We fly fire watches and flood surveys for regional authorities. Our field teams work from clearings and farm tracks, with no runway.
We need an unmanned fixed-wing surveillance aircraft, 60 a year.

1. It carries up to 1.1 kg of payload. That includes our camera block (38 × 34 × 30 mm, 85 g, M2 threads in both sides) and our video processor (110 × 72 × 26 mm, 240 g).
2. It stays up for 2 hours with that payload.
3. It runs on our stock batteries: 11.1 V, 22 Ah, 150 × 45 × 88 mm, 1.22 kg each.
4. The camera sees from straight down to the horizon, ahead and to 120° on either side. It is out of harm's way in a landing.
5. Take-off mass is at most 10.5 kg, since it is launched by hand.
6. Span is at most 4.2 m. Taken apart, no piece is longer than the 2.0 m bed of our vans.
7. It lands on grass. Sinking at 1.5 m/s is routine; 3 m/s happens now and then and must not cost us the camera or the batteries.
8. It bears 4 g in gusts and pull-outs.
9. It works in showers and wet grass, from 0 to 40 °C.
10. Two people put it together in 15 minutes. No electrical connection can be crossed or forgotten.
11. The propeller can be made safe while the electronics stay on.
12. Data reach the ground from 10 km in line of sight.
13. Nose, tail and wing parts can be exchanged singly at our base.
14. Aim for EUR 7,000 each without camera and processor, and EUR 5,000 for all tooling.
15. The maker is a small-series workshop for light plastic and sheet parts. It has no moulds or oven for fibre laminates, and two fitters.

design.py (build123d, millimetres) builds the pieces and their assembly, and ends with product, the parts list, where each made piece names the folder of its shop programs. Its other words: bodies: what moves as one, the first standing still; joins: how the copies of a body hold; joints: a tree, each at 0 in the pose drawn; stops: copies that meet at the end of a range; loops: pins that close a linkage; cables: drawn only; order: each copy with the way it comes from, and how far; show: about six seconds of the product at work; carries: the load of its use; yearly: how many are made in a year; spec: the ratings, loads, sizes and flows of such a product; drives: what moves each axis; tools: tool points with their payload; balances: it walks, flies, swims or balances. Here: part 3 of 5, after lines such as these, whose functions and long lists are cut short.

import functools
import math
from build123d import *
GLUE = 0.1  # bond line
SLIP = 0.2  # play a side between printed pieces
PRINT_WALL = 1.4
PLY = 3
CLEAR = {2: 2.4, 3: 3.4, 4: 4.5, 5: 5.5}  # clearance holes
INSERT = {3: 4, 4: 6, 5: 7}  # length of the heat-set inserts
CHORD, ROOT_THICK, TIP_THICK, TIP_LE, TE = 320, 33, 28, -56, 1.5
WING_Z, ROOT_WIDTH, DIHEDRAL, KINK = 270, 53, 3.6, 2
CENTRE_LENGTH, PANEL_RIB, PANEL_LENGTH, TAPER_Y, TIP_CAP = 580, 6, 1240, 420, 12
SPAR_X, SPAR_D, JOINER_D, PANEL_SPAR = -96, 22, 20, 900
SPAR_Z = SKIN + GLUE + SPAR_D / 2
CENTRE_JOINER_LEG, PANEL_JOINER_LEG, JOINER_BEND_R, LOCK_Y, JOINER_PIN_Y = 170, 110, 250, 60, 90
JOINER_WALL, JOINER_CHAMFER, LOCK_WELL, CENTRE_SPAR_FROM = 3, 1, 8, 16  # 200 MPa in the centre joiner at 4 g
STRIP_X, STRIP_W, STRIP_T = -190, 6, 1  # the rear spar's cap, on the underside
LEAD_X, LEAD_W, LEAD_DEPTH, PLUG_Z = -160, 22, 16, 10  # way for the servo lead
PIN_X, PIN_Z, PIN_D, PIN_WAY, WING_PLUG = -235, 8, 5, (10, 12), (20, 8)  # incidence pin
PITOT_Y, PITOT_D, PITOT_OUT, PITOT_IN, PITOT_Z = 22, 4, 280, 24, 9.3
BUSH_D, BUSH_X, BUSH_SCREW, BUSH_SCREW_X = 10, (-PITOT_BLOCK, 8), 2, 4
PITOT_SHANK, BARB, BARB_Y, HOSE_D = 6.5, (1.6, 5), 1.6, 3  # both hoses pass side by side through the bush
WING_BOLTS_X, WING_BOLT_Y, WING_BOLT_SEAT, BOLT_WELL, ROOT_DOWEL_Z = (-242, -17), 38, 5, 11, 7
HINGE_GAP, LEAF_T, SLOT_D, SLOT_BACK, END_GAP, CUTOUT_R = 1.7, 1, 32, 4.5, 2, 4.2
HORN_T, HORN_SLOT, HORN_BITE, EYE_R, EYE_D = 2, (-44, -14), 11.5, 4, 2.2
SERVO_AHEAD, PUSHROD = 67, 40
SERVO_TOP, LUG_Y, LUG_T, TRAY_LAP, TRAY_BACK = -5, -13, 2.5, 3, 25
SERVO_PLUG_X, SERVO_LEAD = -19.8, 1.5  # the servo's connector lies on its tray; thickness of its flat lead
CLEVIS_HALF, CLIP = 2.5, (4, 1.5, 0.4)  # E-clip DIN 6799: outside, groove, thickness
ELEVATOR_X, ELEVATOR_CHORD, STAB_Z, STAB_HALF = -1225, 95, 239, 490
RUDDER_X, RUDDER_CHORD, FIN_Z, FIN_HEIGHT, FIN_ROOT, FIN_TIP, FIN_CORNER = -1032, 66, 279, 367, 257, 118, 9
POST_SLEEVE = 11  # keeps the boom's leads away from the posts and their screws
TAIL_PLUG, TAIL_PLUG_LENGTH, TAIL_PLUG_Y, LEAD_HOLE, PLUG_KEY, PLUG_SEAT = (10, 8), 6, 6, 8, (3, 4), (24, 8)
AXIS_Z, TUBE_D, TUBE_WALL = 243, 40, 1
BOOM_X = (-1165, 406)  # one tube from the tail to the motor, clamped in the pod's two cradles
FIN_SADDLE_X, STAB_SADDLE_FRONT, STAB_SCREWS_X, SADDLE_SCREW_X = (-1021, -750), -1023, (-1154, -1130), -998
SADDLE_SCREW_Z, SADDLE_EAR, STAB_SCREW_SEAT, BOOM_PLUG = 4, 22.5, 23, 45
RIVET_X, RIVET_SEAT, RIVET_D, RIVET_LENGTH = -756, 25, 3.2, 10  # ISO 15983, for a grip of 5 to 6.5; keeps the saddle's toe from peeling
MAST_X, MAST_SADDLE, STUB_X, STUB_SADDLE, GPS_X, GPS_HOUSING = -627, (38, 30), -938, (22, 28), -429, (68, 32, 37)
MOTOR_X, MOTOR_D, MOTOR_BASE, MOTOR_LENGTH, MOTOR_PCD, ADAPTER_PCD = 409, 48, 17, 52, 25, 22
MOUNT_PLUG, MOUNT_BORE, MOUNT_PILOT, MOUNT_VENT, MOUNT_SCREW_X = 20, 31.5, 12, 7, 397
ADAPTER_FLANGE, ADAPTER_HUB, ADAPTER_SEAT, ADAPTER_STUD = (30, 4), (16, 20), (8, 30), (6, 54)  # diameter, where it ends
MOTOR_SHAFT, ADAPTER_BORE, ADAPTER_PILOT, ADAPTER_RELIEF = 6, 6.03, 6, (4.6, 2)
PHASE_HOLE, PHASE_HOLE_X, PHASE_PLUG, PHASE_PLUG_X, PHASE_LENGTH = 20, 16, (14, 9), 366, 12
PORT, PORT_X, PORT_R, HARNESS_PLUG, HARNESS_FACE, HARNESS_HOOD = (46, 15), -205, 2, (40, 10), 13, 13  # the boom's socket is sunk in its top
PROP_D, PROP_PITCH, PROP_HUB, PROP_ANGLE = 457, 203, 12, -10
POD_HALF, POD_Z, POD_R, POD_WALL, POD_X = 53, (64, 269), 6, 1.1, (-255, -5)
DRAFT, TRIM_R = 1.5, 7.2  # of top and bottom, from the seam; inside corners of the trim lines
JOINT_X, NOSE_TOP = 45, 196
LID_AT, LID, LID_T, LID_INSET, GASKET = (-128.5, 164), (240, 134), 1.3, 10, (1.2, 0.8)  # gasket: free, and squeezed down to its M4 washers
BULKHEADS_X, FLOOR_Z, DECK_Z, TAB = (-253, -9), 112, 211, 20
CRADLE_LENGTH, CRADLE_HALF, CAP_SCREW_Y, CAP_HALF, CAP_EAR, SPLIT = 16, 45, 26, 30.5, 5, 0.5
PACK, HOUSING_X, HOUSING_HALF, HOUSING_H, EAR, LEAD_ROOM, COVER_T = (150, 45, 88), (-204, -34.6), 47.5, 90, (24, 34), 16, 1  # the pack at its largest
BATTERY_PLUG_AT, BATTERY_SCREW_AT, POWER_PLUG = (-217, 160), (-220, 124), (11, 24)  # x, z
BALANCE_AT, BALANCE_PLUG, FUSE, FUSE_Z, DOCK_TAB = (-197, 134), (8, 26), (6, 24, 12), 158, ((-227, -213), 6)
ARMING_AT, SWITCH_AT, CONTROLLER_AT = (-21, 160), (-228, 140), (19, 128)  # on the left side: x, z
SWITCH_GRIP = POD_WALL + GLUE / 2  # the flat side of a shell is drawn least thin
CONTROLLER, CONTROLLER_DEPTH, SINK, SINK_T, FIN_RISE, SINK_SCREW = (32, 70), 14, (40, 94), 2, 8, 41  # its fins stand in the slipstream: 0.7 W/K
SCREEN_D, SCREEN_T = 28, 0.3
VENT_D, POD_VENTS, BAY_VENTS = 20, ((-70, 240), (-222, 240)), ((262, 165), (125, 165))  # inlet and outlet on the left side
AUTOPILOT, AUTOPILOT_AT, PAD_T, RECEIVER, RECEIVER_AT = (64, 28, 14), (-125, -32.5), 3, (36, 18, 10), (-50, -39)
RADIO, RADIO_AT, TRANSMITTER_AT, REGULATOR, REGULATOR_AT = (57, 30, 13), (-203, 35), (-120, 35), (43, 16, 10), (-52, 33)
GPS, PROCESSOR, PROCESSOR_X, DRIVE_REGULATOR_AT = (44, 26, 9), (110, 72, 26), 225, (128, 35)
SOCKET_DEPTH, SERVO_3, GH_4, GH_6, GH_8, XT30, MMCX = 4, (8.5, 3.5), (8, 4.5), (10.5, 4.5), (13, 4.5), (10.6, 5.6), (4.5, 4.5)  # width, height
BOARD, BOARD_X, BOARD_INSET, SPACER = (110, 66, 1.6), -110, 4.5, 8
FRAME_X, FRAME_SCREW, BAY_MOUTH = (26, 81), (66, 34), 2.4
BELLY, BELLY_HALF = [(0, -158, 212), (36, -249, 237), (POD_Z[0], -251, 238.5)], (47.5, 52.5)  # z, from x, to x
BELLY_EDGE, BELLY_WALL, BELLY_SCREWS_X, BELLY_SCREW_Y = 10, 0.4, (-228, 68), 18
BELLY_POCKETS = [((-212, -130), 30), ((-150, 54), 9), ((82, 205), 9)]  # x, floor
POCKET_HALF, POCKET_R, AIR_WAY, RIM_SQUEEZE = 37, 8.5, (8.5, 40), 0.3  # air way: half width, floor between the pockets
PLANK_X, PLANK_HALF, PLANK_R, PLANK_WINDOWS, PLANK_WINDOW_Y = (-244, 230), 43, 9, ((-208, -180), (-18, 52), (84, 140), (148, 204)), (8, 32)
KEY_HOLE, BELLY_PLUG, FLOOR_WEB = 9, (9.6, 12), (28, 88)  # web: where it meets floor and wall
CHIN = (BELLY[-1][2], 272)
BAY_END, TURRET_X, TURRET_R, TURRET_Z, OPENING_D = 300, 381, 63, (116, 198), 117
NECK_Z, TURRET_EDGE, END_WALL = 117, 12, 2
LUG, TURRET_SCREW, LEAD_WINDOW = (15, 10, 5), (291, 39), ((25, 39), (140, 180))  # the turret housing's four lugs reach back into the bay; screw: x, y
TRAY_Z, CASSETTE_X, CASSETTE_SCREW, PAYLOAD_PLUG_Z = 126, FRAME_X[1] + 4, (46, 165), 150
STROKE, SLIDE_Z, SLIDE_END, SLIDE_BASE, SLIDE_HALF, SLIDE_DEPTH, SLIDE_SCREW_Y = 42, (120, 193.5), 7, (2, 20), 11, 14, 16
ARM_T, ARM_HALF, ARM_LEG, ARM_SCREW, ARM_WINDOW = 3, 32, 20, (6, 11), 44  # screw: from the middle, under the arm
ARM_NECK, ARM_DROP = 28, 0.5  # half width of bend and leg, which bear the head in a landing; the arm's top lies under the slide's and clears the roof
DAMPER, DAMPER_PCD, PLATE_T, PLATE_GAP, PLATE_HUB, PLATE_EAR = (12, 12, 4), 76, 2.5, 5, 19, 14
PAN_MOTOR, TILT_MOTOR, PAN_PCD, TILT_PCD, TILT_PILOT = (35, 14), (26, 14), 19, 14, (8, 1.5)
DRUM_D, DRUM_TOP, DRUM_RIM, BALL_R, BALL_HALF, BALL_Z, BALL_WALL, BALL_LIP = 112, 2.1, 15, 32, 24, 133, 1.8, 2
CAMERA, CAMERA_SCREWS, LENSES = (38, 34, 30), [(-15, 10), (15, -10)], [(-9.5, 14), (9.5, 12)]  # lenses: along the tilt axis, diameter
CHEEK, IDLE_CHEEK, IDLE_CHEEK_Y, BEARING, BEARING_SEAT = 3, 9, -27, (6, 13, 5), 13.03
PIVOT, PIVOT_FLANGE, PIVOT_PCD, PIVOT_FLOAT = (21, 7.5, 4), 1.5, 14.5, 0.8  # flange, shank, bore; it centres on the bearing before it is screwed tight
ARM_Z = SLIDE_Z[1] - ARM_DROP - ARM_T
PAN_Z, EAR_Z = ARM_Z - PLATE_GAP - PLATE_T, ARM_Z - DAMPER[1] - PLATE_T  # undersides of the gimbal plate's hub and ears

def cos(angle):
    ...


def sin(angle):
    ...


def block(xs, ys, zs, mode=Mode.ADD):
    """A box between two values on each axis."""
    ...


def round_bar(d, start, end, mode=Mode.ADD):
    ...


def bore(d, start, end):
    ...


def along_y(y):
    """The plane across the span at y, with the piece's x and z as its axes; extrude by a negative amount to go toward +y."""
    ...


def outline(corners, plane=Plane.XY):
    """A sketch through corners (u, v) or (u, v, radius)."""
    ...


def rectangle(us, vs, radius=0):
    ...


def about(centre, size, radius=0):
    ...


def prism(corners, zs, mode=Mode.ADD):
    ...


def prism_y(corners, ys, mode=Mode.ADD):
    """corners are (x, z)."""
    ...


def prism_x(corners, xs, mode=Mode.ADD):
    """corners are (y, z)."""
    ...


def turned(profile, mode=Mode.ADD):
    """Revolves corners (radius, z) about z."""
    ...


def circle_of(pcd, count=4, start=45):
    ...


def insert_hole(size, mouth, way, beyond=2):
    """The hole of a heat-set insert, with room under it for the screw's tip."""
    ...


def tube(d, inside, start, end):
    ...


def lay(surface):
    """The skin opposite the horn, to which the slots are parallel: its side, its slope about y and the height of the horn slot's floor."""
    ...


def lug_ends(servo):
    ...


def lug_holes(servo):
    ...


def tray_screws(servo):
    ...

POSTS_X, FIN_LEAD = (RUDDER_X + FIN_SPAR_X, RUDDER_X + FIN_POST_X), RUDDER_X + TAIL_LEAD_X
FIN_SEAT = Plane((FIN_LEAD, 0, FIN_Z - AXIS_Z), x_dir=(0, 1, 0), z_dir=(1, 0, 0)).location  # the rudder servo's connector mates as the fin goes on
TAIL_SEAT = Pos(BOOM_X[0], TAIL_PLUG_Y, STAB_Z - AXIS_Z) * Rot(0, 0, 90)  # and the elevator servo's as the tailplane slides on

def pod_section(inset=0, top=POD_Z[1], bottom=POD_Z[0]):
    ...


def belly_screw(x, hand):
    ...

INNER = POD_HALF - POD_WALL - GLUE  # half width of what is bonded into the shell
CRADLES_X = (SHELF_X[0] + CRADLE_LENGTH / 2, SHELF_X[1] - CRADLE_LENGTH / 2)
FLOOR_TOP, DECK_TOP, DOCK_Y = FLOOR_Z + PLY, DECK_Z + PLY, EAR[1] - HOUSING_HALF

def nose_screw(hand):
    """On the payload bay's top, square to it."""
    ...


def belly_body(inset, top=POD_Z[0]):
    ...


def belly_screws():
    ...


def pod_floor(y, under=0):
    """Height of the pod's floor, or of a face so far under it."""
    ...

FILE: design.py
def above_floor(under):
    """Corners (y, z) of all that lies over that face."""
    half = POD_HALF + 1
    return [(0, pod_floor(0, under)), (half, pod_floor(half, under)), (half, FLOOR_Z), (-half, FLOOR_Z), (-half, pod_floor(half, under))]


PAD_TOP, RECESS = POD_Z[0] + 2, PLY + GLUE / 2
PLANK_RECESS = rectangle((PLANK_X[0] - SLIP, PLANK_X[1] + SLIP), (-PLANK_HALF - SLIP, PLANK_HALF + SLIP), PLANK_R)
PAD_POCKETS = [(rectangle((PLANK_X[0] - SLIP, PLANK_X[1] + SLIP), (-AIR_WAY[0], AIR_WAY[0]), AIR_WAY[0] - 0.3), POD_Z[0] - PLY - 1),  # room for the glue of the planks' seam
               *((rectangle(xs, (-POCKET_HALF, POCKET_HALF), POCKET_R), floor) for xs, floor in BELLY_POCKETS),
               (about((BELLY_SCREWS_X[1], 0), (2 * POCKET_HALF, 2 * AIR_WAY[0]), AIR_WAY[0] - 0.3), AIR_WAY[1])]


def make_belly_pad():
    """Takes the landing. Its rim is squeezed against pod and payload bay all round, and the screws' wells are walled off from its hollow."""
    with BuildPart() as pad:
        add(belly_body(BELLY_WALL, PAD_TOP))
        prism_x(above_floor(-RIM_SQUEEZE), (-CHORD, CHORD), Mode.SUBTRACT)
        with BuildPart(mode=Mode.SUBTRACT):
            prism_x(above_floor(RECESS), (-CHORD, CHORD))
            prism(PLANK_RECESS, (0, PAD_TOP), Mode.INTERSECT)
        for corners, floor in PAD_POCKETS:
            prism(corners, (floor, PAD_TOP), Mode.SUBTRACT)
        with Locations(*belly_screws()):
            bore(KEY_HOLE, (0, 0, -POD_Z[0] - 1), (0, 0, 0))
    return pad.part


def make_belly_plug():
    """Of the pad's foam, tight in a screw's well."""
    with BuildPart() as plug:
        round_bar(BELLY_PLUG[0], (0, 0, 0), (0, 0, BELLY_PLUG[1]))
    return plug.part


def plug_depth(x):
    """From the pod's floor to where a plug lies just inside the skid or the ramp."""
    (z0, a0, _), (z1, a1, _), _ = BELLY
    return POD_Z[0] - max(z0, (a0 - x + KEY_HOLE / 2) * (z1 - z0) / (a0 - a1)) - 0.2


# ---- Payload module and its camera turret

BAY_INNER, TRAY_HALF, POST_DEPTH = POD_HALF - PRINT_WALL, POD_HALF - BAY_MOUTH - SLIP, 6
SLIDE_SCREWS = [(hand * SLIDE_SCREW_Y, z) for hand in (1, -1) for z in (SLIDE_Z[0] + SLIDE_END - 1, SLIDE_Z[1] - SLIDE_END + 1)]


def turret_screws():
    """On the bay's top and underside, square to them."""
    x, y = TURRET_SCREW
    return [Pos(x, 0, z) * Rot(turn - hand * DRAFT, 0, 0) * Pos(0, hand * y, 0) for z, turn in ((NOSE_TOP, 0), (NECK_Z, 180)) for hand in (1, -1)]


LUG_FACE, LUG_ROOT = -BAY_MOUTH - SLIP, BAY_END - TURRET_SCREW[0]  # from a screw's seat


def make_payload_bay():
    seat, wall, (screw_y, screw_z), (web_y, web_z) = CASSETTE_X + PLY, BAY_END - END_WALL, CASSETTE_SCREW, FLOOR_WEB

    def lofted(rows):
        loft([outline(pod_section(inset, NOSE_TOP, bottom), Plane.YZ.offset(x)) for x, inset, bottom in rows], ruled=True)

    with BuildPart() as bay:
        lofted([(JOINT_X, 0, POD_Z[0]), (CHIN[0], 0, POD_Z[0]), (CHIN[1], 0, NECK_Z), (BAY_END, 0, NECK_Z)])
        with BuildPart(mode=Mode.SUBTRACT):  # the room, with a thicker wall at its mouth
            lofted([(JOINT_X, BAY_MOUTH, POD_Z[0]), (seat, BAY_MOUTH, POD_Z[0]), (seat + 3, PRINT_WALL, POD_Z[0]),
                    (CHIN[0] - PRINT_WALL / 2, PRINT_WALL, POD_Z[0]), (CHIN[1] - PRINT_WALL / 2, PRINT_WALL, NECK_Z), (wall, PRINT_WALL, NECK_Z)])
            for hand in (1, -1):  # webs over the belly pad's walls
                prism_x([(hand * web_y, POD_Z[0]), (hand * (web_y + 2), POD_Z[0]), (hand * POD_HALF, web_z - 2), (hand * POD_HALF, web_z)], (seat + 4, wall), Mode.SUBTRACT)
                block((BAY_END - POST_DEPTH, wall), (hand * (SLIDE_SCREW_Y - 4), hand * (SLIDE_SCREW_Y + 4)), (NECK_Z, NOSE_TOP), Mode.SUBTRACT)  # posts for the lift
        with Locations(*turret_screws()):
            block((LUG_ROOT - LUG[0], LUG_ROOT), (-LUG[1] / 2 - 1, LUG[1] / 2 + 1), (-BAY_MOUTH, -1))
            block((LUG_ROOT - END_WALL, LUG_ROOT), (-LUG[1] / 2 - SLIP, LUG[1] / 2 + SLIP), (LUG_FACE - LUG[2] - SLIP, -BAY_MOUTH), Mode.SUBTRACT)
            bore(CLEAR[3], (0, 0, 1), (0, 0, -BAY_MOUTH))
        for y, z in SLIDE_SCREWS:
            insert_hole(3, (BAY_END, y, z), (-1, 0, 0))
        for x, z in BAY_VENTS:
            bore(VENT_D, (x, BAY_INNER - 1, z), (x, POD_HALF, z))
        for hand in (1, -1):
            prism_x(rectangle([hand * y for y in LEAD_WINDOW[0]], LEAD_WINDOW[1], 4), (wall, BAY_END), Mode.SUBTRACT)
            block((seat, BAY_END), (hand * (TRAY_HALF - 4), hand * (BAY_INNER + 0.5)), (TRAY_Z - SLIP - PRINT_WALL, TRAY_Z + PLY + SLIP + PRINT_WALL))  # rail of the tray
            block((seat, wall), (hand * (TRAY_HALF - 4), hand * (TRAY_HALF + SLIP)), (TRAY_Z - SLIP, TRAY_Z + PLY + SLIP), Mode.SUBTRACT)
            prism([(seat, hand * (BAY_INNER + 0.5)), (seat, hand * (screw_y - 4)), (seat + 10, hand * (screw_y - 4)), (seat + 21, hand * (BAY_INNER + 0.5))], (screw_z - 4, screw_z + 4))
            bore(2.3, (seat, hand * screw_y, screw_z), (seat + 9, hand * screw_y, screw_z))
            with Locations(nose_screw(hand)):
                bore(CLEAR[3], (0, 0, 1), (0, 0, -4))
            with Locations(belly_screw(BELLY_SCREWS_X[1], hand)):
                bore(CLEAR[4], (0, 0, -1), (0, 0, 4))
    return bay.part


def make_payload_bulkhead():
    with BuildPart() as bulkhead:
        prism_x(pod_section(BAY_MOUTH + SLIP, NOSE_TOP), (0, PLY))
        prism_x(rectangle((-40, 40), (POD_Z[0] + 12, TRAY_Z - 8), 10), (0, PLY), Mode.SUBTRACT)
        prism_x(rectangle((-34, 34), (PAYLOAD_PLUG_Z + 12, NOSE_TOP - 10), 8), (0, PLY), Mode.SUBTRACT)
        block((0, PLY), (-TAB - GLUE, TAB + GLUE), (TRAY_Z - GLUE, TRAY_Z + PLY + GLUE), Mode.SUBTRACT)
        prism_x(about((0, PAYLOAD_PLUG_Z), [size + 2 * GLUE for size in WING_PLUG]), (0, PLY), Mode.SUBTRACT)
        for hand in (1, -1):
            bore(3.2, (0, hand * CASSETTE_SCREW[0], CASSETTE_SCREW[1]), (PLY, hand * CASSETTE_SCREW[0], CASSETTE_SCREW[1]))
    return bulkhead.part


def processor_screws():
    return [c[:2] for c in about((PROCESSOR_X, 0), (PROCESSOR[0] - 12, PROCESSOR[1] - 12))]


def make_payload_tray():
    half, end = TRAY_HALF, BAY_END - POST_DEPTH - 1
    with BuildPart() as tray:
        prism([(CASSETTE_X + PLY, -half), (end, -half, 3), (end, half, 3), (CASSETTE_X + PLY, half)], (0, PLY))
        block((CASSETTE_X, CASSETTE_X + PLY), (-TAB, TAB), (0, PLY))
        for xs in ((CASSETTE_X + 18, PROCESSOR_X - PROCESSOR[0] / 2 - 8), (PROCESSOR_X - 38, PROCESSOR_X + 38)):
            prism(rectangle(xs, (-24, 24), 8), (0, PLY), Mode.SUBTRACT)
        for x, y in processor_screws():
            bore(CLEAR[3], (x, y, 0), (x, y, PLY))
    return tray.part


def make_turret_housing():
    with BuildPart() as housing:
        for inset, mode in ((0, Mode.ADD), (PRINT_WALL, Mode.SUBTRACT)):
            with BuildPart(mode=mode):
                prism_x(pod_section(inset, NOSE_TOP, NECK_Z), (BAY_END, TURRET_X))
                with BuildPart() as drum:
                    round_bar(2 * (TURRET_R - inset), (TURRET_X, 0, TURRET_Z[0] + inset), (TURRET_X, 0, TURRET_Z[1] - inset))
                    fillet(drum.edges().sort_by(Axis.Z)[-1], TURRET_EDGE - inset)
                    fillet(drum.edges().sort_by(Axis.Z)[0], 3 - inset)
        for hand in (1, -1):
            block((BAY_END, BAY_END + END_WALL), (hand * (TURRET_SCREW[1] + LUG[1] / 2 - 1), hand * (BAY_INNER + 0.5)), (NECK_Z + POD_R, NOSE_TOP - POD_R))  # flange
        tip, back = LUG_ROOT - LUG[0], LUG_FACE - LUG[2]
        lug = outline([(tip, LUG_FACE - 0.8), (tip + 0.8, LUG_FACE), (LUG_ROOT, LUG_FACE), (LUG_ROOT, -1), (LUG_ROOT + 22, -1), (LUG_ROOT + 4, back), (tip + 0.8, back), (tip, back + 0.8)], Plane.XZ)
        for place in turret_screws():
            extrude(place * lug, LUG[1] / 2, both=True)
            with Locations(place):
                insert_hole(3, (0, 0, LUG_FACE), (0, 0, -1))
        bore(OPENING_D, (TURRET_X, 0, TURRET_Z[0]), (TURRET_X, 0, TURRET_Z[0] + 5))
    return housing.part


ARM_BACK = BAY_END + SLIDE_DEPTH - TURRET_X  # the face that lies on the lift's carriage


def arm_plan(rear):
    neck = [(rear, ARM_NECK), (ARM_BACK + 4 * ARM_T, ARM_NECK, 8), (-ARM_HALF, ARM_HALF, 5), (ARM_HALF, ARM_HALF, 5)]
    return [*neck, *((x, -y, *radius) for x, y, *radius in neck[::-1])]


def make_lift_arm():
    """Carries the gimbal's dampers. The origin is on the pan axis, on its underside."""
    leg = ARM_BACK + ARM_T
    with BuildPart() as arm:
        prism_y([(ARM_HALF, 0), (ARM_HALF, ARM_T), (ARM_BACK, ARM_T, 2 * ARM_T), (ARM_BACK, -ARM_LEG), (leg, -ARM_LEG), (leg, 0, ARM_T)], (-ARM_HALF, ARM_HALF))
        prism(arm_plan(ARM_BACK), (-ARM_LEG, ARM_T), Mode.INTERSECT)
        bore(ARM_WINDOW, (0, 0, 0), (0, 0, ARM_T))
        for x, y in circle_of(DAMPER_PCD):
            bore(3, (x, y, 0), (x, y, ARM_T))
        for hand in (1, -1):
            bore(CLEAR[3], (ARM_BACK, hand * ARM_SCREW[0], -ARM_SCREW[1]), (leg, hand * ARM_SCREW[0], -ARM_SCREW[1]))
    return arm.part


def make_gimbal_plate():
    """A hat over the pan motor, whose ears lie lower to make room for the isolators. The origin is under its hub."""
    drop, r = PAN_Z - EAR_Z, PLATE_HUB
    with BuildPart() as plate:
        with BuildSketch(Plane.XY.offset(-drop)):
            for angle in (45, 135):
                SlotCenterToCenter(DAMPER_PCD, PLATE_EAR, rotation=angle)
        extrude(amount=PLATE_T)
        turned([(0, -drop), (r + drop + PLATE_T, -drop), (r + drop + PLATE_T, 1 - drop), (r + 1, PLATE_T), (0, PLATE_T)])
        turned([(0, -drop), (r + drop - 1, -drop), (r - 1, 0), (0, 0)], Mode.SUBTRACT)
        block((-DAMPER_PCD, 2 - r), (-3, 3), (-drop, PLATE_T), Mode.SUBTRACT)  # for the lead
        bore(8, (0, 0, 0), (0, 0, PLATE_T))
        for x, y in (*circle_of(PAN_PCD), *circle_of(DAMPER_PCD)):
            bore(CLEAR[3], (x, y, -drop), (x, y, PLATE_T))
    return plate.part


DRUM_Z = PAN_Z - PAN_MOTOR[1] - BALL_Z  # the yoke's top, above the tilt axis
MOTOR_CHEEK_Y, LEAD_HOLE_Y = BALL_HALF + TILT_MOTOR[1], -47
PIVOT_Y, PIVOT_SCREWS = IDLE_CHEEK_Y - IDLE_CHEEK, circle_of(PIVOT_PCD, 2, 0)


def make_pan_yoke():
    """A drum that fills the opening when it is lowered, with two cheeks for the camera head. The origin is where pan and tilt cross."""
    rim, under = DRUM_RIM, DRUM_Z - DRUM_TOP
    with BuildPart() as yoke:
        round_bar(DRUM_D, (0, 0, rim), (0, 0, DRUM_Z))
        bore(DRUM_D - 2 * PRINT_WALL, (0, 0, rim), (0, 0, under))
        for ys in ((MOTOR_CHEEK_Y, MOTOR_CHEEK_Y + CHEEK), (PIVOT_Y, IDLE_CHEEK_Y)):
            prism_y([(-22, under), (-13, -13, 9), (13, -13, 9), (22, under)], ys)
        for x, z in circle_of(TILT_PCD):
            bore(CLEAR[2], (x, MOTOR_CHEEK_Y, z), (x, MOTOR_CHEEK_Y + CHEEK, z))
        bore(PIVOT[1] + PIVOT_FLOAT, (0, PIVOT_Y, 0), (0, IDLE_CHEEK_Y, 0))
        for x, z in PIVOT_SCREWS:
            bore(2.3, (x, PIVOT_Y, z), (x, IDLE_CHEEK_Y, z))
        for x, y in circle_of(PAN_PCD):
            bore(CLEAR[3], (x, y, under), (x, y, DRUM_Z))
        for y in (MOTOR_CHEEK_Y - 6, LEAD_HOLE_Y):
            bore(9, (0, y, under), (0, y, DRUM_Z))
        for x, y in circle_of(DAMPER_PCD):  # ways for the dampers' screws
            bore(7, (x, y, under), (x, y, DRUM_Z))
    return yoke.part


def head_half(hand):
    """Half of the camera's ball, screwed to the camera's side."""
    face, pad = hand * BALL_HALF, hand * CAMERA[1] / 2
    with BuildPart() as half:
        for inset, mode in ((0, Mode.ADD), (BALL_WALL, Mode.SUBTRACT)):
            radius, flat = BALL_R - inset, BALL_HALF - inset
            with BuildSketch() as profile:
                Circle(radius)
                with Locations((radius / 2, hand * flat / 2)):
                    Rectangle(radius, flat, mode=Mode.INTERSECT)
            revolve(profile.sketch, Axis.Y, mode=mode)
        for x, z in CAMERA_SCREWS:
            round_bar(6, (x, pad, z), (x, face, z))
            bore(CLEAR[2], (x, pad, z), (x, face, z))
        for y, size in LENSES:
            bore(size + 0.6, (0, y, -CAMERA[2] / 2), (0, y, -BALL_R))
    return half.part


def make_motor_side_head():
    with BuildPart() as half:
        add(head_half(1))
        lip = BALL_R - BALL_WALL - 1.5 * GLUE  # it centres the other half
        revolve(outline([(lip - 1.4, -BALL_LIP), (lip - 0.4, -BALL_LIP), (lip, 0.4 - BALL_LIP), (lip, 0), (lip + 0.8, 0), (lip + 0.3, 3), (lip - 1.4, 1.3)]), Axis.Y)
        bore(TILT_PILOT[0] + 0.03, (0, BALL_HALF, 0), (0, BALL_HALF - BALL_WALL, 0))
        for x, z in circle_of(TILT_PCD):
            bore(CLEAR[2], (x, BALL_HALF, z), (x, BALL_HALF - BALL_WALL, z))
    return half.part


BEARING_Y = 1 - BALL_HALF  # the bearing's outer face


def make_bearing_side_head():
    with BuildPart() as half:
        add(head_half(-1))
        round_bar(BEARING[1] + 5, (0, -BALL_HALF, 0), (0, BEARING_Y + BEARING[2], 0))
        bore(BEARING_SEAT, (0, BEARING_Y, 0), (0, BEARING_Y + BEARING[2], 0))
        bore(BEARING[1] - 2, (0, -BALL_HALF, 0), (0, BEARING_Y, 0))
    return half.part


def pivot_profile():
    """Corners (radius, z) from the journal's tip to the back of the flange, which bears on z = 0. The 686 bearing floats on the journal."""
    shoulder = BEARING_Y - PIVOT_Y
    journal, tip = BEARING[0] / 2 - 0.005, shoulder + BEARING[2]
    return [(journal - 0.3, tip), (journal, tip - 0.3), (journal, shoulder), (PIVOT[1] / 2, shoulder), (PIVOT[1] / 2, 0), (PIVOT[0] / 2, 0), (PIVOT[0] / 2, -PIVOT_FLANGE)]


def make_tilt_pivot():
    """Hollow, for the camera's lead."""
    profile = pivot_profile()
    with BuildPart() as pivot:
        turned([(PIVOT[2] / 2, profile[0][1]), *profile, (PIVOT[2] / 2, profile[-1][1])])
        for x, y in PIVOT_SCREWS:
            bore(3 + PIVOT_FLOAT, (x, y, 0), (x, y, -PIVOT_FLANGE))
    return pivot.part


# ---- Bought parts

def hex_socket(across, top, depth):
    with BuildSketch(Plane.XY.offset(top)) as socket:
        RegularPolygon(across / 2, 6, major_radius=False)
    extrude(socket.sketch, -depth, mode=Mode.SUBTRACT)


def shank(d, length):
    return [(0, -length), (0.38 * d, -length), (d / 2, 0.12 * d - length)]


@functools.cache
def cap_screw(d, length):
    head, key = {3: (5.5, 2.5), 4: (7, 3), 5: (8.5, 4)}[d]
    with BuildPart() as screw:
        turned([*shank(d, length), (d / 2, 0), (head / 2, 0), (head / 2, 0.9 * d), (0.45 * head, d), (0, d)])
        hex_socket(key, d, 0.55 * d)
    return screw.part


@functools.cache
def button_screw(d, length):
    head, high, key = {3: (5.7, 1.65, 2), 4: (7.6, 2.2, 2.5)}[d]
    with BuildPart() as screw:
        turned([*shank(d, length), (d / 2, 0), (head / 2, 0), (head / 2, 0.15 * high), (0.44 * head, 0.5 * high), (0.26 * head, high), (0, high)])
        hex_socket(key, high, 0.6 * high)
    return screw.part


@functools.cache
def countersunk_screw(d, length):
    with BuildPart() as screw:
        turned([*shank(d, length), (d / 2, -0.62 * d), (1.12 * d, 0), (0, 0)])
        hex_socket(2, 0, 1.1)
    return screw.part


@functools.cache
def pan_screw(d, length):
    """Cross-recessed: ISO 7045 M2, or a 2.9 tapping screw."""
    head, high = {2: (4, 1.6), 2.9: (5.5, 2.4)}[d]
    tip = shank(d, length) if d == 2 else [(0, -length), (0.3, -length), (d / 2, 2.3 - length)]
    with BuildPart() as screw:
        turned([*tip, (d / 2, 0), (head / 2, 0), (head / 2, high / 2), (0.32 * head, high), (0, high)])
        for size in ((0.5 * head, 0.12 * head), (0.12 * head, 0.5 * head)):
            prism(about((0, 0), size), (0.45 * high, high), Mode.SUBTRACT)
    return screw.part

@functools.cache
def thumb_screw(length):
    with BuildPart() as screw:
        turned([*shank(4, length), (2, 0), (4, 0), (4, 4), (6.5, 4.5), (6.5, 11), (5.5, 12), (0, 12)])
        for x, y in circle_of(14.4, 10):
            bore(2.4, (x, y, 4), (x, y, 12))
    return screw.part


def set_screw(d, length):
    with BuildPart() as screw:
        turned([*shank(d, length), (d / 2, 0), (0, 0)])
        hex_socket(d / 2, 0, 0.4 * length)
    return screw.part


def make_blind_rivet():
    with BuildPart() as rivet:
        turned([(0.8, -RIVET_LENGTH), (RIVET_D / 2, -RIVET_LENGTH), (RIVET_D / 2, 0), (RIVET_D, 0), (RIVET_D, 0.4), (2, 1.2), (0.8, 1.4)])
    return rivet.part


@functools.cache
def hexagon(across, d, high):
    """A nut or a spacer."""
    with BuildPart() as nut:
        with BuildSketch():
            RegularPolygon(across / 2, 6, major_radius=False)
            Circle(d / 2, mode=Mode.SUBTRACT)
        extrude(amount=high)
    return nut.part


def lock_nut(across, d, high, collar):
    with BuildPart() as nut:
        add(hexagon(across, d, high))
        turned([(d / 2, high), (0.47 * across, high), (0.4 * across, high + collar), (d / 2, high + collar)])
    return nut.part


@functools.cache
def ring(d, inside, high):
    return tube(d, inside, (0, 0, 0), (0, 0, high))


@functools.cache
def insert(size):
    return tube(size + 1, size, (0, 0, 0), (0, 0, -INSERT[size]))


@functools.cache
def dowel(d, length):
    with BuildPart() as pin:
        turned([(0, 0), (0.4 * d, 0), (d / 2, 0.1 * d), (d / 2, length - 0.1 * d), (0.4 * d, length), (0, length)])
    return pin.part


def make_pushrod():
    with BuildPart() as rod:
        turned([*shank(3, PUSHROD), (1.5, 0), (0, 0)])
    return rod.part


CLEVIS_THREAD = (12, 22)


def make_clevis():
    """The pin lies on y; the rod is screwed in along z."""
    with BuildPart() as clevis:
        prism_y([(-2.5, -3, 2.4), (2.5, -3, 2.4), (2.5, CLEVIS_THREAD[0]), (-2.5, CLEVIS_THREAD[0])], (-CLEVIS_HALF, CLEVIS_HALF))
        round_bar(5, (0, 0, CLEVIS_THREAD[0]), (0, 0, CLEVIS_THREAD[1]))
        block((-3, 3), (-HORN_T / 2 - GLUE, HORN_T / 2 + GLUE), (-3, CLEVIS_THREAD[0] - 1), Mode.SUBTRACT)
        bore(2, (0, -3, 0), (0, 3, 0))
        bore(3, (0, 0, CLEVIS_THREAD[0]), (0, 0, CLEVIS_THREAD[1]))
    return clevis.part


def make_clevis_pin():
    """Headed, and grooved for its clip. Its head bears on z = 0."""
    groove, end = 2 * CLEVIS_HALF + GLUE, 2 * CLEVIS_HALF + 1.7
    with BuildPart() as pin:
        turned([(0, -0.8), (1.75, -0.8), (1.75, 0), (0.98, 0), (0.98, end - 0.2), (0.8, end), (0, end)])
        turned(rectangle((CLIP[1] / 2, 1), (groove, groove + CLIP[2] + GLUE / 2)), Mode.SUBTRACT)
    return pin.part


def make_clevis_clip():
    """Open toward -y."""
    with BuildPart() as clip:
        add(tube(CLIP[0], CLIP[1], (0, 0, 0), (0, 0, CLIP[2])))
        prism([(0.64, 0), (0.64, -0.6), (1.1, -CLIP[0] / 2), (-1.1, -CLIP[0] / 2), (-0.64, -0.6), (-0.64, 0)], (0, CLIP[2]), Mode.SUBTRACT)
    return clip.part


def hinge_leaf(way):
    """The fixed leaf (way 1), with outer knuckles and pin, or the moving one."""
    with BuildPart() as leaf:
        prism([(way * x, y) for x, y in ((0, -7), (7, -7), (10.5, -4), (10.5, 4), (7, 7), (0, 7))], (-LEAF_T / 2, LEAF_T / 2))
        round_bar(3, (0, -7, 0), (0, 7, 0))
        for ys in [(-2.6, 2.6)] if way > 0 else [(-7, -2.5), (2.5, 7)]:
            block((-1.6, 1.6), ys, (-2, 2), Mode.SUBTRACT)
        round_bar(1 if way > 0 else 1.06, (0, -7, 0), (0, 7, 0), Mode.ADD if way > 0 else Mode.SUBTRACT)
    return leaf.part


def servo_case(servo):
    """The output shaft is y, the arm swings in y = 0."""
    half, xs = servo["thick"] / 2, (-servo["back"], servo["length"] - servo["back"])
    with BuildPart() as case:
        prism_y(rectangle(xs, (-half, half), 1.5), (SERVO_TOP - servo["tall"], SERVO_TOP))
        block(lug_ends(servo), (LUG_Y - LUG_T, LUG_Y), (-half, half))
        round_bar(9.5, (0, SERVO_TOP, 0), (0, SERVO_TOP + 1.5, 0))
        bore(6.06, (0, SERVO_TOP + 1.5, 0), (0, SERVO_TOP - 6, 0))
        for x, z in lug_holes(servo):
            bore(3.2, (x, LUG_Y, z), (x, LUG_Y - LUG_T, z))
    return case.part


def servo_arm(servo):
    """With the 25-tooth output shaft that it is screwed to."""
    ys = (-HORN_T / 2, HORN_T / 2)
    with BuildPart() as arm:
        prism_y([(-4.2, 0), (-3, -servo["arm"]), (3, -servo["arm"]), (4.2, 0)], ys)
        round_bar(6, (0, ys[0], -servo["arm"]), (0, ys[1], -servo["arm"]))
        round_bar(9, (0, SERVO_TOP + 1.6, 0), (0, ys[1], 0))
        round_bar(6, (0, SERVO_TOP - 5.9, 0), (0, ys[1] + 1.5, 0))
        bore(2.06, (0, ys[0], -servo["arm"]), (0, ys[1], -servo["arm"]))
    return arm.part


LEAD_HOLES_X = (GPS_X + 14, FIN_LEAD)


def edge_grommet(hole):
    """Lines a hole in the top of a carbon tube, a little tight."""
    with BuildPart() as grommet:
        add(tube(TUBE_D, TUBE_D - 5, (-hole, 0, 0), (hole, 0, 0)))
        round_bar(hole + 0.4, (0, 0, 0), (0, 0, TUBE_D), Mode.INTERSECT)
        bore(hole - 3, (0, 0, 0), (0, 0, TUBE_D))
    return grommet.part


def make_boom():
    r = TUBE_D / 2
    with BuildPart() as boom:
        add(tube(TUBE_D, TUBE_D - 2 * TUBE_WALL, (BOOM_X[0], 0, 0), (BOOM_X[1], 0, 0)))
        chamfer([face.outer_wire().edge() for face in boom.faces().filter_by(Axis.X)], 0.3)
        over = [*((x, 3 + GLUE) for x in CRADLES_X), *((x, LEAD_HOLE) for x in LEAD_HOLES_X), (MAST_X, 7), (RIVET_X, RIVET_D), (PHASE_HOLE_X, PHASE_HOLE),
                *((x, POST_SLEEVE + 2 * SLIP) for x in POSTS_X), *((x, CLEAR[4]) for x in STAB_SCREWS_X)]
        for way, holes in ((1, over), (-1, [(STUB_X, 7), *((x, CLEAR[4]) for x in POSTS_X)])):
            for x, size in holes:
                bore(size, (x, 0, 0), (x, 0, way * r))
        for x, z, size in ((SADDLE_SCREW_X, SADDLE_SCREW_Z, CLEAR[3]), (MOUNT_SCREW_X, 0, CLEAR[3])):
            bore(size, (x, -r, z), (x, r, z))
        prism(about((PORT_X, 0), [size + 2 * GLUE for size in PORT], PORT_R), (0, r), Mode.SUBTRACT)
        block((BOOM_X[0], BOOM_X[0] + PLUG_KEY[0]), (-PLUG_KEY[1] / 2 - GLUE, PLUG_KEY[1] / 2 + GLUE), (-r, 0), Mode.SUBTRACT)
    return boom.part


def make_centre_spar():
    with BuildPart() as spar:
        add(tube(SPAR_D, JOINER_D + GLUE, (0, CENTRE_SPAR_FROM - ROOT_WIDTH, 0), (0, CENTRE_LENGTH + PLY - 1, 0)))
        bore(CLEAR[3], (0, CENTRE_LENGTH + PLY - LOCK_Y, 0), (0, CENTRE_LENGTH + PLY - LOCK_Y, -SPAR_D))
    return spar.part


def make_panel_spar():
    """The origin is at the wing joint."""
    with BuildPart() as spar:
        add(tube(SPAR_D, JOINER_D + GLUE, (0, 1, 0), (0, PANEL_SPAR + PANEL_RIB, 0)))
        bore(3 + GLUE, (0, JOINER_PIN_Y, 0), (0, JOINER_PIN_Y, -SPAR_D))
    return spar.part


def make_pitot_probe():
    """Total pressure enters at the tip and static pressure by two holes, eight diameters behind it; each has its barb."""
    r, (barb, barb_length) = PITOT_D / 2, BARB
    with BuildPart() as probe:
        shank, static = PITOT_SHANK / 2, PITOT_OUT - 8 * PITOT_D
        revolve(outline([(-PITOT_IN, 0), (-PITOT_IN, shank - 0.4), (0.4 - PITOT_IN, shank), (BUSH_X[1], shank), (BUSH_X[1], shank + 0.75), (BUSH_X[1] + 1, shank + 0.75), (BUSH_X[1] + 4, r),
                         (PITOT_OUT - 4, r), (PITOT_OUT, 0.9), (PITOT_OUT, 0)]), Axis.X)
        for hand, end in ((1, static), (-1, PITOT_OUT - 6)):
            round_bar(barb, (-PITOT_IN, hand * BARB_Y, 0), (-PITOT_IN - barb_length, hand * BARB_Y, 0))
            bore(0.9, (-PITOT_IN - barb_length, hand * BARB_Y, 0), (1, hand * BARB_Y, 0))
            bore(0.9, (0, hand * 1.1, 0), (end, hand * 1.1, 0))
        bore(1.2, (PITOT_OUT, 0, 0), (PITOT_OUT - 7, -0.6, 0))
        bore(0.6, (static - 1, 1.1, -r), (static - 1, 1.1, r))
    return probe.part


def make_vent_screen():
    with BuildPart() as screen:
        with BuildSketch():
            Circle(SCREEN_D / 2)
            with Locations(*[spot for spot in GridLocations(4, 4, 5, 5) if spot.position.length < VENT_D / 2]):
                Rectangle(3.4, 3.4, mode=Mode.SUBTRACT)
        extrude(amount=SCREEN_T)
    return screen.part


def socket_way(size, mouth):
    """A socket faces up, to the left or along x."""
    return Vector(0, 0, 1) if mouth[2] == size[2] else Vector(0, 1, 0) if mouth[1] == size[1] / 2 else Vector(math.copysign(1, mouth[0]), 0, 0)


def box_unit(size, sockets=()):
    """A cased unit standing on z = 0. sockets: the mouth and the size of each."""
    with BuildPart() as unit:
        prism(about((0, 0), size[:2], 2), (0, size[2]))
        for mouth, opening in sockets:
            way = socket_way(size, mouth)
            with Locations(Plane(mouth, x_dir=(1, 0, 0) if way.Y else (0, 1, 0), z_dir=way)):
                Box(*opening, 2 * SOCKET_DEPTH, mode=Mode.SUBTRACT)
    return unit.part


AUTOPILOT_SOCKETS = {"elevator": ((-32, 7, 10.5), SERVO_3), "rudder": ((-32, -4, 10.5), SERVO_3), "supply": ((-32, -6, 3.5), GH_6), "radio": ((-32, 6, 3.5), GH_6),
                     "payload": ((32, -4, 10.5), GH_4), "throttle": ((32, 5, 10.5), SERVO_3), "receiver": ((32, -8, 3.5), SERVO_3), "servo rail": ((32, 7, 4), XT30),
                     "right wing": ((-23, 0, 14), SERVO_3), "airspeed": ((-16, 0, 14), GH_4), "satellite": ((-9, -8, 14), GH_6), "left wing": ((-18, 14, 2.5), SERVO_3)}
RADIO_SOCKETS = {"antenna": ((-2, 3, 13), MMCX), "autopilot": ((28.5, -5, 5), GH_6)}
TRANSMITTER_SOCKETS = {"antenna": ((-20, 8, 13), MMCX), "video": ((20, -7, 13), MMCX), "supply": ((20, 3, 13), GH_4)}
PROCESSOR_SOCKETS = {"aircraft": ((-55, 0, 13), GH_8), "drives": ((-55, 15, 13), XT30), "gimbal": ((-48, -20, 26), GH_8), "lift": ((-48, 20, 26), GH_6)}


def make_video_processor():
    with BuildPart() as unit:
        add(box_unit(PROCESSOR, PROCESSOR_SOCKETS.values()))
        for y in range(-24, 25, 8):
            block((-40, 40), (y - 2, y + 2), (PROCESSOR[2] - 6, PROCESSOR[2]), Mode.SUBTRACT)
        for x, y in processor_screws():
            bore(3, (x - PROCESSOR_X, y, 0), (x - PROCESSOR_X, y, 6))
    return unit.part


def make_motor_controller():
    """It goes in from outside; its finned base lies on y = 0."""
    with BuildPart() as unit:
        prism_y(about((0, 0), CONTROLLER, 7), (-CONTROLLER_DEPTH, 0))
        prism_y(about((0, 0), SINK, 6), (0, SINK_T))
        with Locations((0, SINK_T + FIN_RISE / 2, 0)):
            with Locations(*[(0, 0, z) for z in range(-35, 36, 5)]):
                Box(SINK[0] - 2, FIN_RISE, 1)
        for way in (1, -1):
            bore(CLEAR[3], (0, 0, way * SINK_SCREW), (0, SINK_T, way * SINK_SCREW))
    return unit.part


def make_avionics_switch():
    """Its shoulder bears on z = 0; the lever is pulled out before it can be thrown."""
    with BuildPart() as switch:
        prism(about((0, 0), (16, 12), 1), (-14, 0))
        turned([(0, 0), (3, 0), (3, 7), (1.5, 7), (1.5, 9), (2.6, 9), (2.6, 15), (1.6, 16), (0, 16)])
    return switch.part


SLIDE_RODS = [(-7.5, 3), (0, 4), (7.5, 3)]  # y, diameter: two guides and the lead screw


def make_lift_slide():
    """Its base lies on x = 0; the gear motor stands beside the screw."""
    (low, high), (base, half) = SLIDE_Z, SLIDE_BASE
    with BuildPart() as slide:
        block((0, base), (-half, half), SLIDE_Z)
        for zs in ((low, low + SLIDE_END), (high - SLIDE_END, high)):
            block((0, SLIDE_DEPTH - 1), (-SLIDE_HALF, SLIDE_HALF), zs)
        block((0, 12), (SLIDE_HALF + 1.5, SLIDE_HALF + 12.5), (high - 52, high - 14))
        for y, size in SLIDE_RODS:
            round_bar(size, (6, y, low), (6, y, high))
        for y, z in SLIDE_SCREWS:
            bore(CLEAR[3], (0, y, z), (base, y, z))
    return slide.part


def make_lift_carriage():
    zs = (SLIDE_Z[0] + SLIDE_END + STROKE, SLIDE_Z[1] - SLIDE_END)
    with BuildPart() as carriage:
        block((SLIDE_BASE[0] + 0.5, SLIDE_DEPTH), (-SLIDE_HALF, SLIDE_HALF), zs)
        for y, size in SLIDE_RODS:
            bore(size + 0.04, (6, y, zs[0]), (6, y, zs[1]))
        for hand in (1, -1):
            bore(3, (SLIDE_DEPTH, hand * ARM_SCREW[0], ARM_Z - ARM_SCREW[1]), (SLIDE_DEPTH - 5.7, hand * ARM_SCREW[0], ARM_Z - ARM_SCREW[1]))
    return carriage.part


def connector(size, length, male):
    """A keyed connector behind its mating face y = 0; the plug's tongue reaches toward -y into the socket. Both have a lead-in."""
    def keyed(y, more):
        (x0, z0, _), _, (x1, z1, _), _ = about((0, 0), [s - 3 + 2 * more for s in size])
        return outline([(x0, z0), (x1, z0), (x1, z1 - 1.5), (x1 - 1.5, z1), (x0 + 1.5, z1), (x0, z1 - 1.5)], along_y(y))

    with BuildPart() as part:
        prism_y(about((0, 0), size), (0, length) if male else (-length, 0))
        rows = ((0, 0), (-5, 0), (-6, -0.7)) if male else ((0, 0.6), (-0.8, 0.05), (-6.2, 0.05))
        loft([keyed(*row) for row in rows], ruled=True, mode=Mode.ADD if male else Mode.SUBTRACT)
    return part.part


def make_arming_socket():
    with BuildPart() as socket:
        add(connector(POWER_PLUG, 18, False))
        with BuildPart():
            prism_y(about((0, 0), [size + 4.8 for size in POWER_PLUG], 7.1), (-POD_WALL - 1.5, -1.5))
            prism_y(about((0, 0), [size + 11 for size in POWER_PLUG], 8), (-1.5, 0))
            prism_y(about((0, 0), [size - 1 for size in POWER_PLUG]), (-5, 0), Mode.SUBTRACT)
    return socket.part


def make_sma_socket():
    with BuildPart() as socket:
        add(hexagon(8, 1, 2))
        round_bar(6.35, (0, 0, 0), (0, 0, 11))
        round_bar(4, (0, 0, -3), (0, 0, 0))
    return socket.part


def antenna(profile):
    """Screws on to an SMA socket, 1/4-36."""
    with BuildPart() as part:
        turned([(0, 7), (6.35 / 2, 7), (6.35 / 2, 0), *profile])
    return part.part


def make_mast_antenna():
    return antenna([(7.5, 0), (7.5, 6), (6, 8), (6, 18), (7, 19), (7, 23), (5.5, 24), (5.5, 36), (4.2, 38), (3.6, 54), (2.2, 56), (1.8, 84), (2.6, 85), (2.6, 89), (1.5, 91), (0, 91)])


def make_stub_antenna():
    return antenna([(5.5, 0), (5.5, 8), (4.4, 10), (2.4, 42), (2.2, 64), (2.8, 65), (2.8, 69), (1.5, 70), (0, 70)])


def make_motor_stator():
    """Base with its bearing tube and the wound core, about z from the back face."""
    r = MOTOR_D / 2
    with BuildPart() as stator:
        turned([(0, 0), (r - 2, 0), (r, 2), (r, MOTOR_BASE), (r - 2, MOTOR_BASE), (r - 2, 4), (0, 4)])
        for angle in (0, 90):
            with BuildSketch(Plane((0, 0, 10), x_dir=(cos(angle), sin(angle), 0), z_dir=(sin(angle), -cos(angle), 0))):
                SlotOverall(28, 8)
            extrude(amount=r, both=True, mode=Mode.SUBTRACT)
        turned([(0, -2), (MOUNT_PILOT / 2 - 0.05, -2), (MOUNT_PILOT / 2 - 0.05, 1), (8, 1), (8, 19), (18, 19), (20, 23), (20, 43), (18, 46), (0, 46)])
        bore(MOTOR_SHAFT + 0.04, (0, 0, -2), (0, 0, MOTOR_LENGTH))
        for x, y in circle_of(MOTOR_PCD):
            bore(3, (x, y, 0), (x, y, 4))
        for x, y in circle_of(MOTOR_PCD - 1, start=0):
            bore(MOUNT_VENT, (x, y, 0), (x, y, 4))
    return stator.part


def make_motor_rotor():
    """The bell with its magnets and shaft."""
    r, shaft = MOTOR_D / 2, MOTOR_SHAFT / 2 - 0.005
    with BuildPart() as rotor:
        turned([(0, -1), (shaft, -1), (shaft, 46.1), (6, 46.1), (6, 47), (20.4, 47), (20.4, MOTOR_BASE + 0.5), (r, MOTOR_BASE + 0.5), (r, MOTOR_LENGTH - 4), (r - 4, MOTOR_LENGTH), (shaft, MOTOR_LENGTH), (shaft, MOTOR_LENGTH + 4), (0, MOTOR_LENGTH + 4)])
        for x, y in circle_of(ADAPTER_PCD):
            bore(3, (x, y, 47), (x, y, MOTOR_LENGTH))
        for x, y in circle_of(35, 8, 22.5):
            bore(4, (x, y, 47), (x, y, MOTOR_LENGTH))
    return rotor.part


def make_propeller():
    """Right-handed about z, which is the way of its thrust; the hub stands on z = 0."""
    rows = [(8, 17, 9), (30, 22, 7), (65, 38, 5.6), (105, 48, 5), (150, 44, 4), (190, 31, 2.8), (215, 17, 1.8), (PROP_D / 2, 4, 0.9)]  # radius, chord, thickness
    with BuildPart() as propeller:
        round_bar(24, (0, 0, 0), (0, 0, PROP_HUB))
        for way in (1, -1):
            for radius, chord, thick in rows:
                pitch = min(math.degrees(math.atan(PROP_PITCH / (2 * math.pi * radius))), 1.2 * radius)
                with BuildSketch(Plane((way * radius, 0, PROP_HUB / 2), x_dir=(0, way * cos(pitch), sin(pitch)), z_dir=(way, 0, 0))):
                    Ellipse(chord / 2, thick / 2)
            loft()
        bore(ADAPTER_SEAT[0], (0, 0, 0), (0, 0, PROP_HUB))
    return propeller.part


def gimbal_motor(size, pcd, screw, rotor, pilot=None):
    """The stator stands on z = 0; the rotor's face is at the motor's height."""
    r, high = size[0] / 2, size[1]
    with BuildPart() as part:
        if rotor:
            turned([(0, 1), (2.48, 1), (2.48, high - 3.5), (r - 2.5, high - 3.5), (r - 2.5, 4.3), (r, 4.3), (r, high - 0.6), (r - 0.6, high), (0, high)])
        else:
            turned([(2.5, 0), (r, 0), (r, 4), (r - 2.8, 4), (r - 2.8, high - 4), (4, high - 4), (4, high - 3.55), (2.5, high - 3.55)])
        if pilot:
            turned([(0, high), (pilot[0] / 2, high), (pilot[0] / 2, high + pilot[1] - 0.3), (pilot[0] / 2 - 0.3, high + pilot[1]), (0, high + pilot[1])])
        for x, y in circle_of(pcd):
            bore(screw, (x, y, high - 3.5 if rotor else 0), (x, y, high if rotor else 4.5))
    return part.part


def make_damper():
    """A hollow silicone bellows between two caps, which catch each other at the ends of its travel."""
    r, high, stud = DAMPER[0] / 2, DAMPER[1], DAMPER[2]
    with BuildPart() as damper:
        turned([(0, -stud), (1.5, -stud), (1.5, 0), (r - 1.5, 0), (r - 1.5, 1.5), (r + 0.3, high / 3, 1), (r - 1.5, high / 2, 1), (r + 0.3, 2 * high / 3, 1), (r - 1.5, high - 1.5), (r - 1.5, high),
                (1.5, high), (1.5, high - 4.5), (0, high - 4.5)])
    return damper.part


def make_camera():
    """A thermal and a daylight camera in one block, looking along -z."""
    with BuildPart() as camera:
        Box(*CAMERA)
        for y, size in LENSES:
            round_bar(size, (0, y, 0), (0, y, 4.5 - BALL_R))
            bore(size - 3, (0, y, 6 - BALL_R), (0, y, -BALL_R))
        for x, z in CAMERA_SCREWS:
            for hand in (1, -1):
                bore(2, (x, hand * CAMERA[1] / 2, z), (x, hand * (CAMERA[1] / 2 - 4.5), z))
    return camera.part


def make_spar_strip():
    with BuildPart() as strip:
        block((-STRIP_W / 2, STRIP_W / 2), (0, PANEL_LENGTH), (-STRIP_T, 0))
    return strip.part


# ---- Places. Of a pair, the left one comes first

HANDS = (1, -1)
TO_X, TO_REAR, TO_Y, TO_RIGHT, OVER, ROUND = Rot(0, 90, 0), Rot(0, -90, 0), Rot(-90, 0, 0), Rot(90, 0, 0), Rot(180, 0, 0), Rot(0, 0, 180)
TURNED = {1: Rot(0, 0, 0), -1: ROUND}
WING = {hand: Pos(0, hand * ROOT_WIDTH, WING_Z) * Rot(hand * DIHEDRAL, 0, 0) for hand in HANDS}
JOINT = {hand: WING[hand] * Pos(0, hand * (CENTRE_LENGTH + PLY), SPAR_Z) for hand in HANDS}
PANEL = {hand: JOINT[hand] * Rot(hand * KINK, 0, 0) * Pos(0, hand * PANEL_RIB, -SPAR_Z) for hand in HANDS}
WING_PLUGS = [JOINT[hand] * Pos(LEAD_X, 0, PLUG_Z - SPAR_Z) * TURNED[hand] for hand in HANDS]
JOINER_Z = WING_Z + SPAR_Z / cos(DIHEDRAL) - ROOT_WIDTH * sin(DIHEDRAL) / cos(DIHEDRAL)
BOOM, TAILPLANE, FIN_FOOT = Pos(0, 0, AXIS_Z), Pos(ELEVATOR_X, 0, STAB_Z), Pos(RUDDER_X, 0, FIN_Z) * TO_RIGHT
ANTENNAS = [(BOOM * Pos(MAST_X, 0, 0), MAST_SADDLE[1]), (BOOM * Pos(STUB_X, 0, 0) * OVER, STUB_SADDLE[1])]
MOTOR = BOOM * Pos(MOTOR_X, 0, 0) * TO_X
ROTOR = MOTOR * Rot(0, 0, PROP_ANGLE)
ADAPTER = ROTOR * Pos(0, 0, MOTOR_LENGTH)
CRADLES = [BOOM * Pos(x, 0, 0) for x in CRADLES_X]
WING_BOLTS = [Pos(x, hand * WING_BOLT_Y, WING_Z) for x in WING_BOLTS_X for hand in HANDS]
CAP_SCREWS = [cradle * Pos(0, hand * CAP_SCREW_Y, 0) for cradle in CRADLES for hand in HANDS]
LID_FACE = Pos(LID_AT[0], -POD_HALF, LID_AT[1])
BATTERY_PLUG = Pos(BATTERY_PLUG_AT[0], DOCK_Y, BATTERY_PLUG_AT[1])
BALANCE_SOCKET, FUSE_X = Pos(BALANCE_AT[0], -HOUSING_HALF, BALANCE_AT[1]) * ROUND, HOUSING_X[0] + PRINT_WALL + FUSE[0] / 2
ARMING, SWITCH = Pos(ARMING_AT[0], POD_HALF + 1.5, ARMING_AT[1]), Pos(SWITCH_AT[0], POD_HALF - SWITCH_GRIP, SWITCH_AT[1]) * TO_Y
SCOOPS = [Pos(x, POD_HALF, z) * Rot(0, turn, 0) for vents in (POD_VENTS, BAY_VENTS) for (x, z), turn in zip(vents, (0, 180))]
AUTOPILOT_SEAT, RADIO_SEAT, TRANSMITTER_SEAT = Pos(*AUTOPILOT_AT, DECK_TOP + PAD_T), Pos(*RADIO_AT, DECK_TOP), Pos(*TRANSMITTER_AT, DECK_TOP)
PROCESSOR_SEAT, PITOT = Pos(PROCESSOR_X, 0, TRAY_Z + PLY), PANEL[-1] * Pos(0, -PITOT_Y, PITOT_Z)
JOINERS = [JOINT[hand] * Pos(SPAR_X, 0, 0) * TURNED[hand] for hand in HANDS]
POWER_BOARD = Pos(BOARD_X, 0, FLOOR_Z - SPACER) * OVER
PAYLOAD_PLUG = Pos(CASSETTE_X - 1, 0, PAYLOAD_PLUG_Z) * Rot(0, 0, -90)
LIFT_ARM, GIMBAL, HEAD = (Pos(TURRET_X, 0, z) for z in (ARM_Z, PAN_Z, BALL_Z))
TILT = HEAD * Pos(0, MOTOR_CHEEK_Y, 0) * TO_RIGHT
PACK_X, PACK_Y = HOUSING_X[0] + LEAD_ROOM + PRINT_WALL + PACK[0] / 2, HOUSING_HALF - PRINT_WALL - PACK[1] / 2
TAIL_CONNECTOR, FIN_CONNECTOR, PIVOT_FACE = BOOM * TAIL_SEAT, BOOM * FIN_SEAT, HEAD * Pos(0, PIVOT_Y, 0) * TO_Y
HARNESS, PHASES = BOOM * Pos(PORT_X, 0, HARNESS_FACE) * TO_RIGHT, BOOM * Pos(PHASE_PLUG_X, 0, 0) * Rot(0, 0, -90)
SCREENS = [Pos(x, y, z) * TO_RIGHT for vents, y in ((POD_VENTS, INNER), (BAY_VENTS, BAY_INNER)) for x, z in vents]


def at(place, point=(0, 0, 0)):
    return list((place * Pos(point)).position)


def toward(place, way):
    return list((place * Pos(way)).position - place.position)


class Control:
    """A control surface with its servo and pushrod. hinge: the hinge line; shaft: the servo's, with the arm along -z."""

    def __init__(self, name, surface, servo, hinge, shaft, hand=1):
        self.name, self.surface, self.servo, self.hinge, self.tray = name, surface, servo, hinge, shaft
        self.case, self.arm = shaft if hand > 0 else shaft * OVER, shaft * TURNED[hand]
        self.leaves = [hinge * Pos(0, y, 0) for y in surface["hinges"]]
        self.slope, self.horn = Rot(0, lay(surface)[1], 0), hinge * Pos(0, surface["horn_y"], 0)
        self.axis, self.out = toward(hinge, (0, 1, 0)), toward(shaft, (0, 0, -1))
        self.pins = at(shaft, (0, 0, -servo["arm"])), at(self.horn, (0, 0, surface["eye"]))
        run = Vector(self.pins[1]) - Vector(self.pins[0])
        self.clevises = [Plane(pin, x_dir=Vector(self.axis).cross(way), z_dir=way).location for pin, way in zip(self.pins, (run, -run))]
        self.rod = self.clevises[0] * Pos(0, 0, (run.length + PUSHROD) / 2)
        self.screws = [self.case * Pos(x, LUG_Y, z) * TO_Y for x, z in lug_holes(servo)]
        self.blocks = [shaft * Pos(x, hand * y, -servo["thick"] / 2) for x, y in tray_screws(servo)]
        self.hand, self.foot, self.level = hand, SERVO_TOP - servo["tall"], (TAIL_PLUG[1] - servo["thick"]) / 2
        self.connector = shaft * Pos(SERVO_PLUG_X, hand * servo["plug"], self.level) * TURNED[-hand]
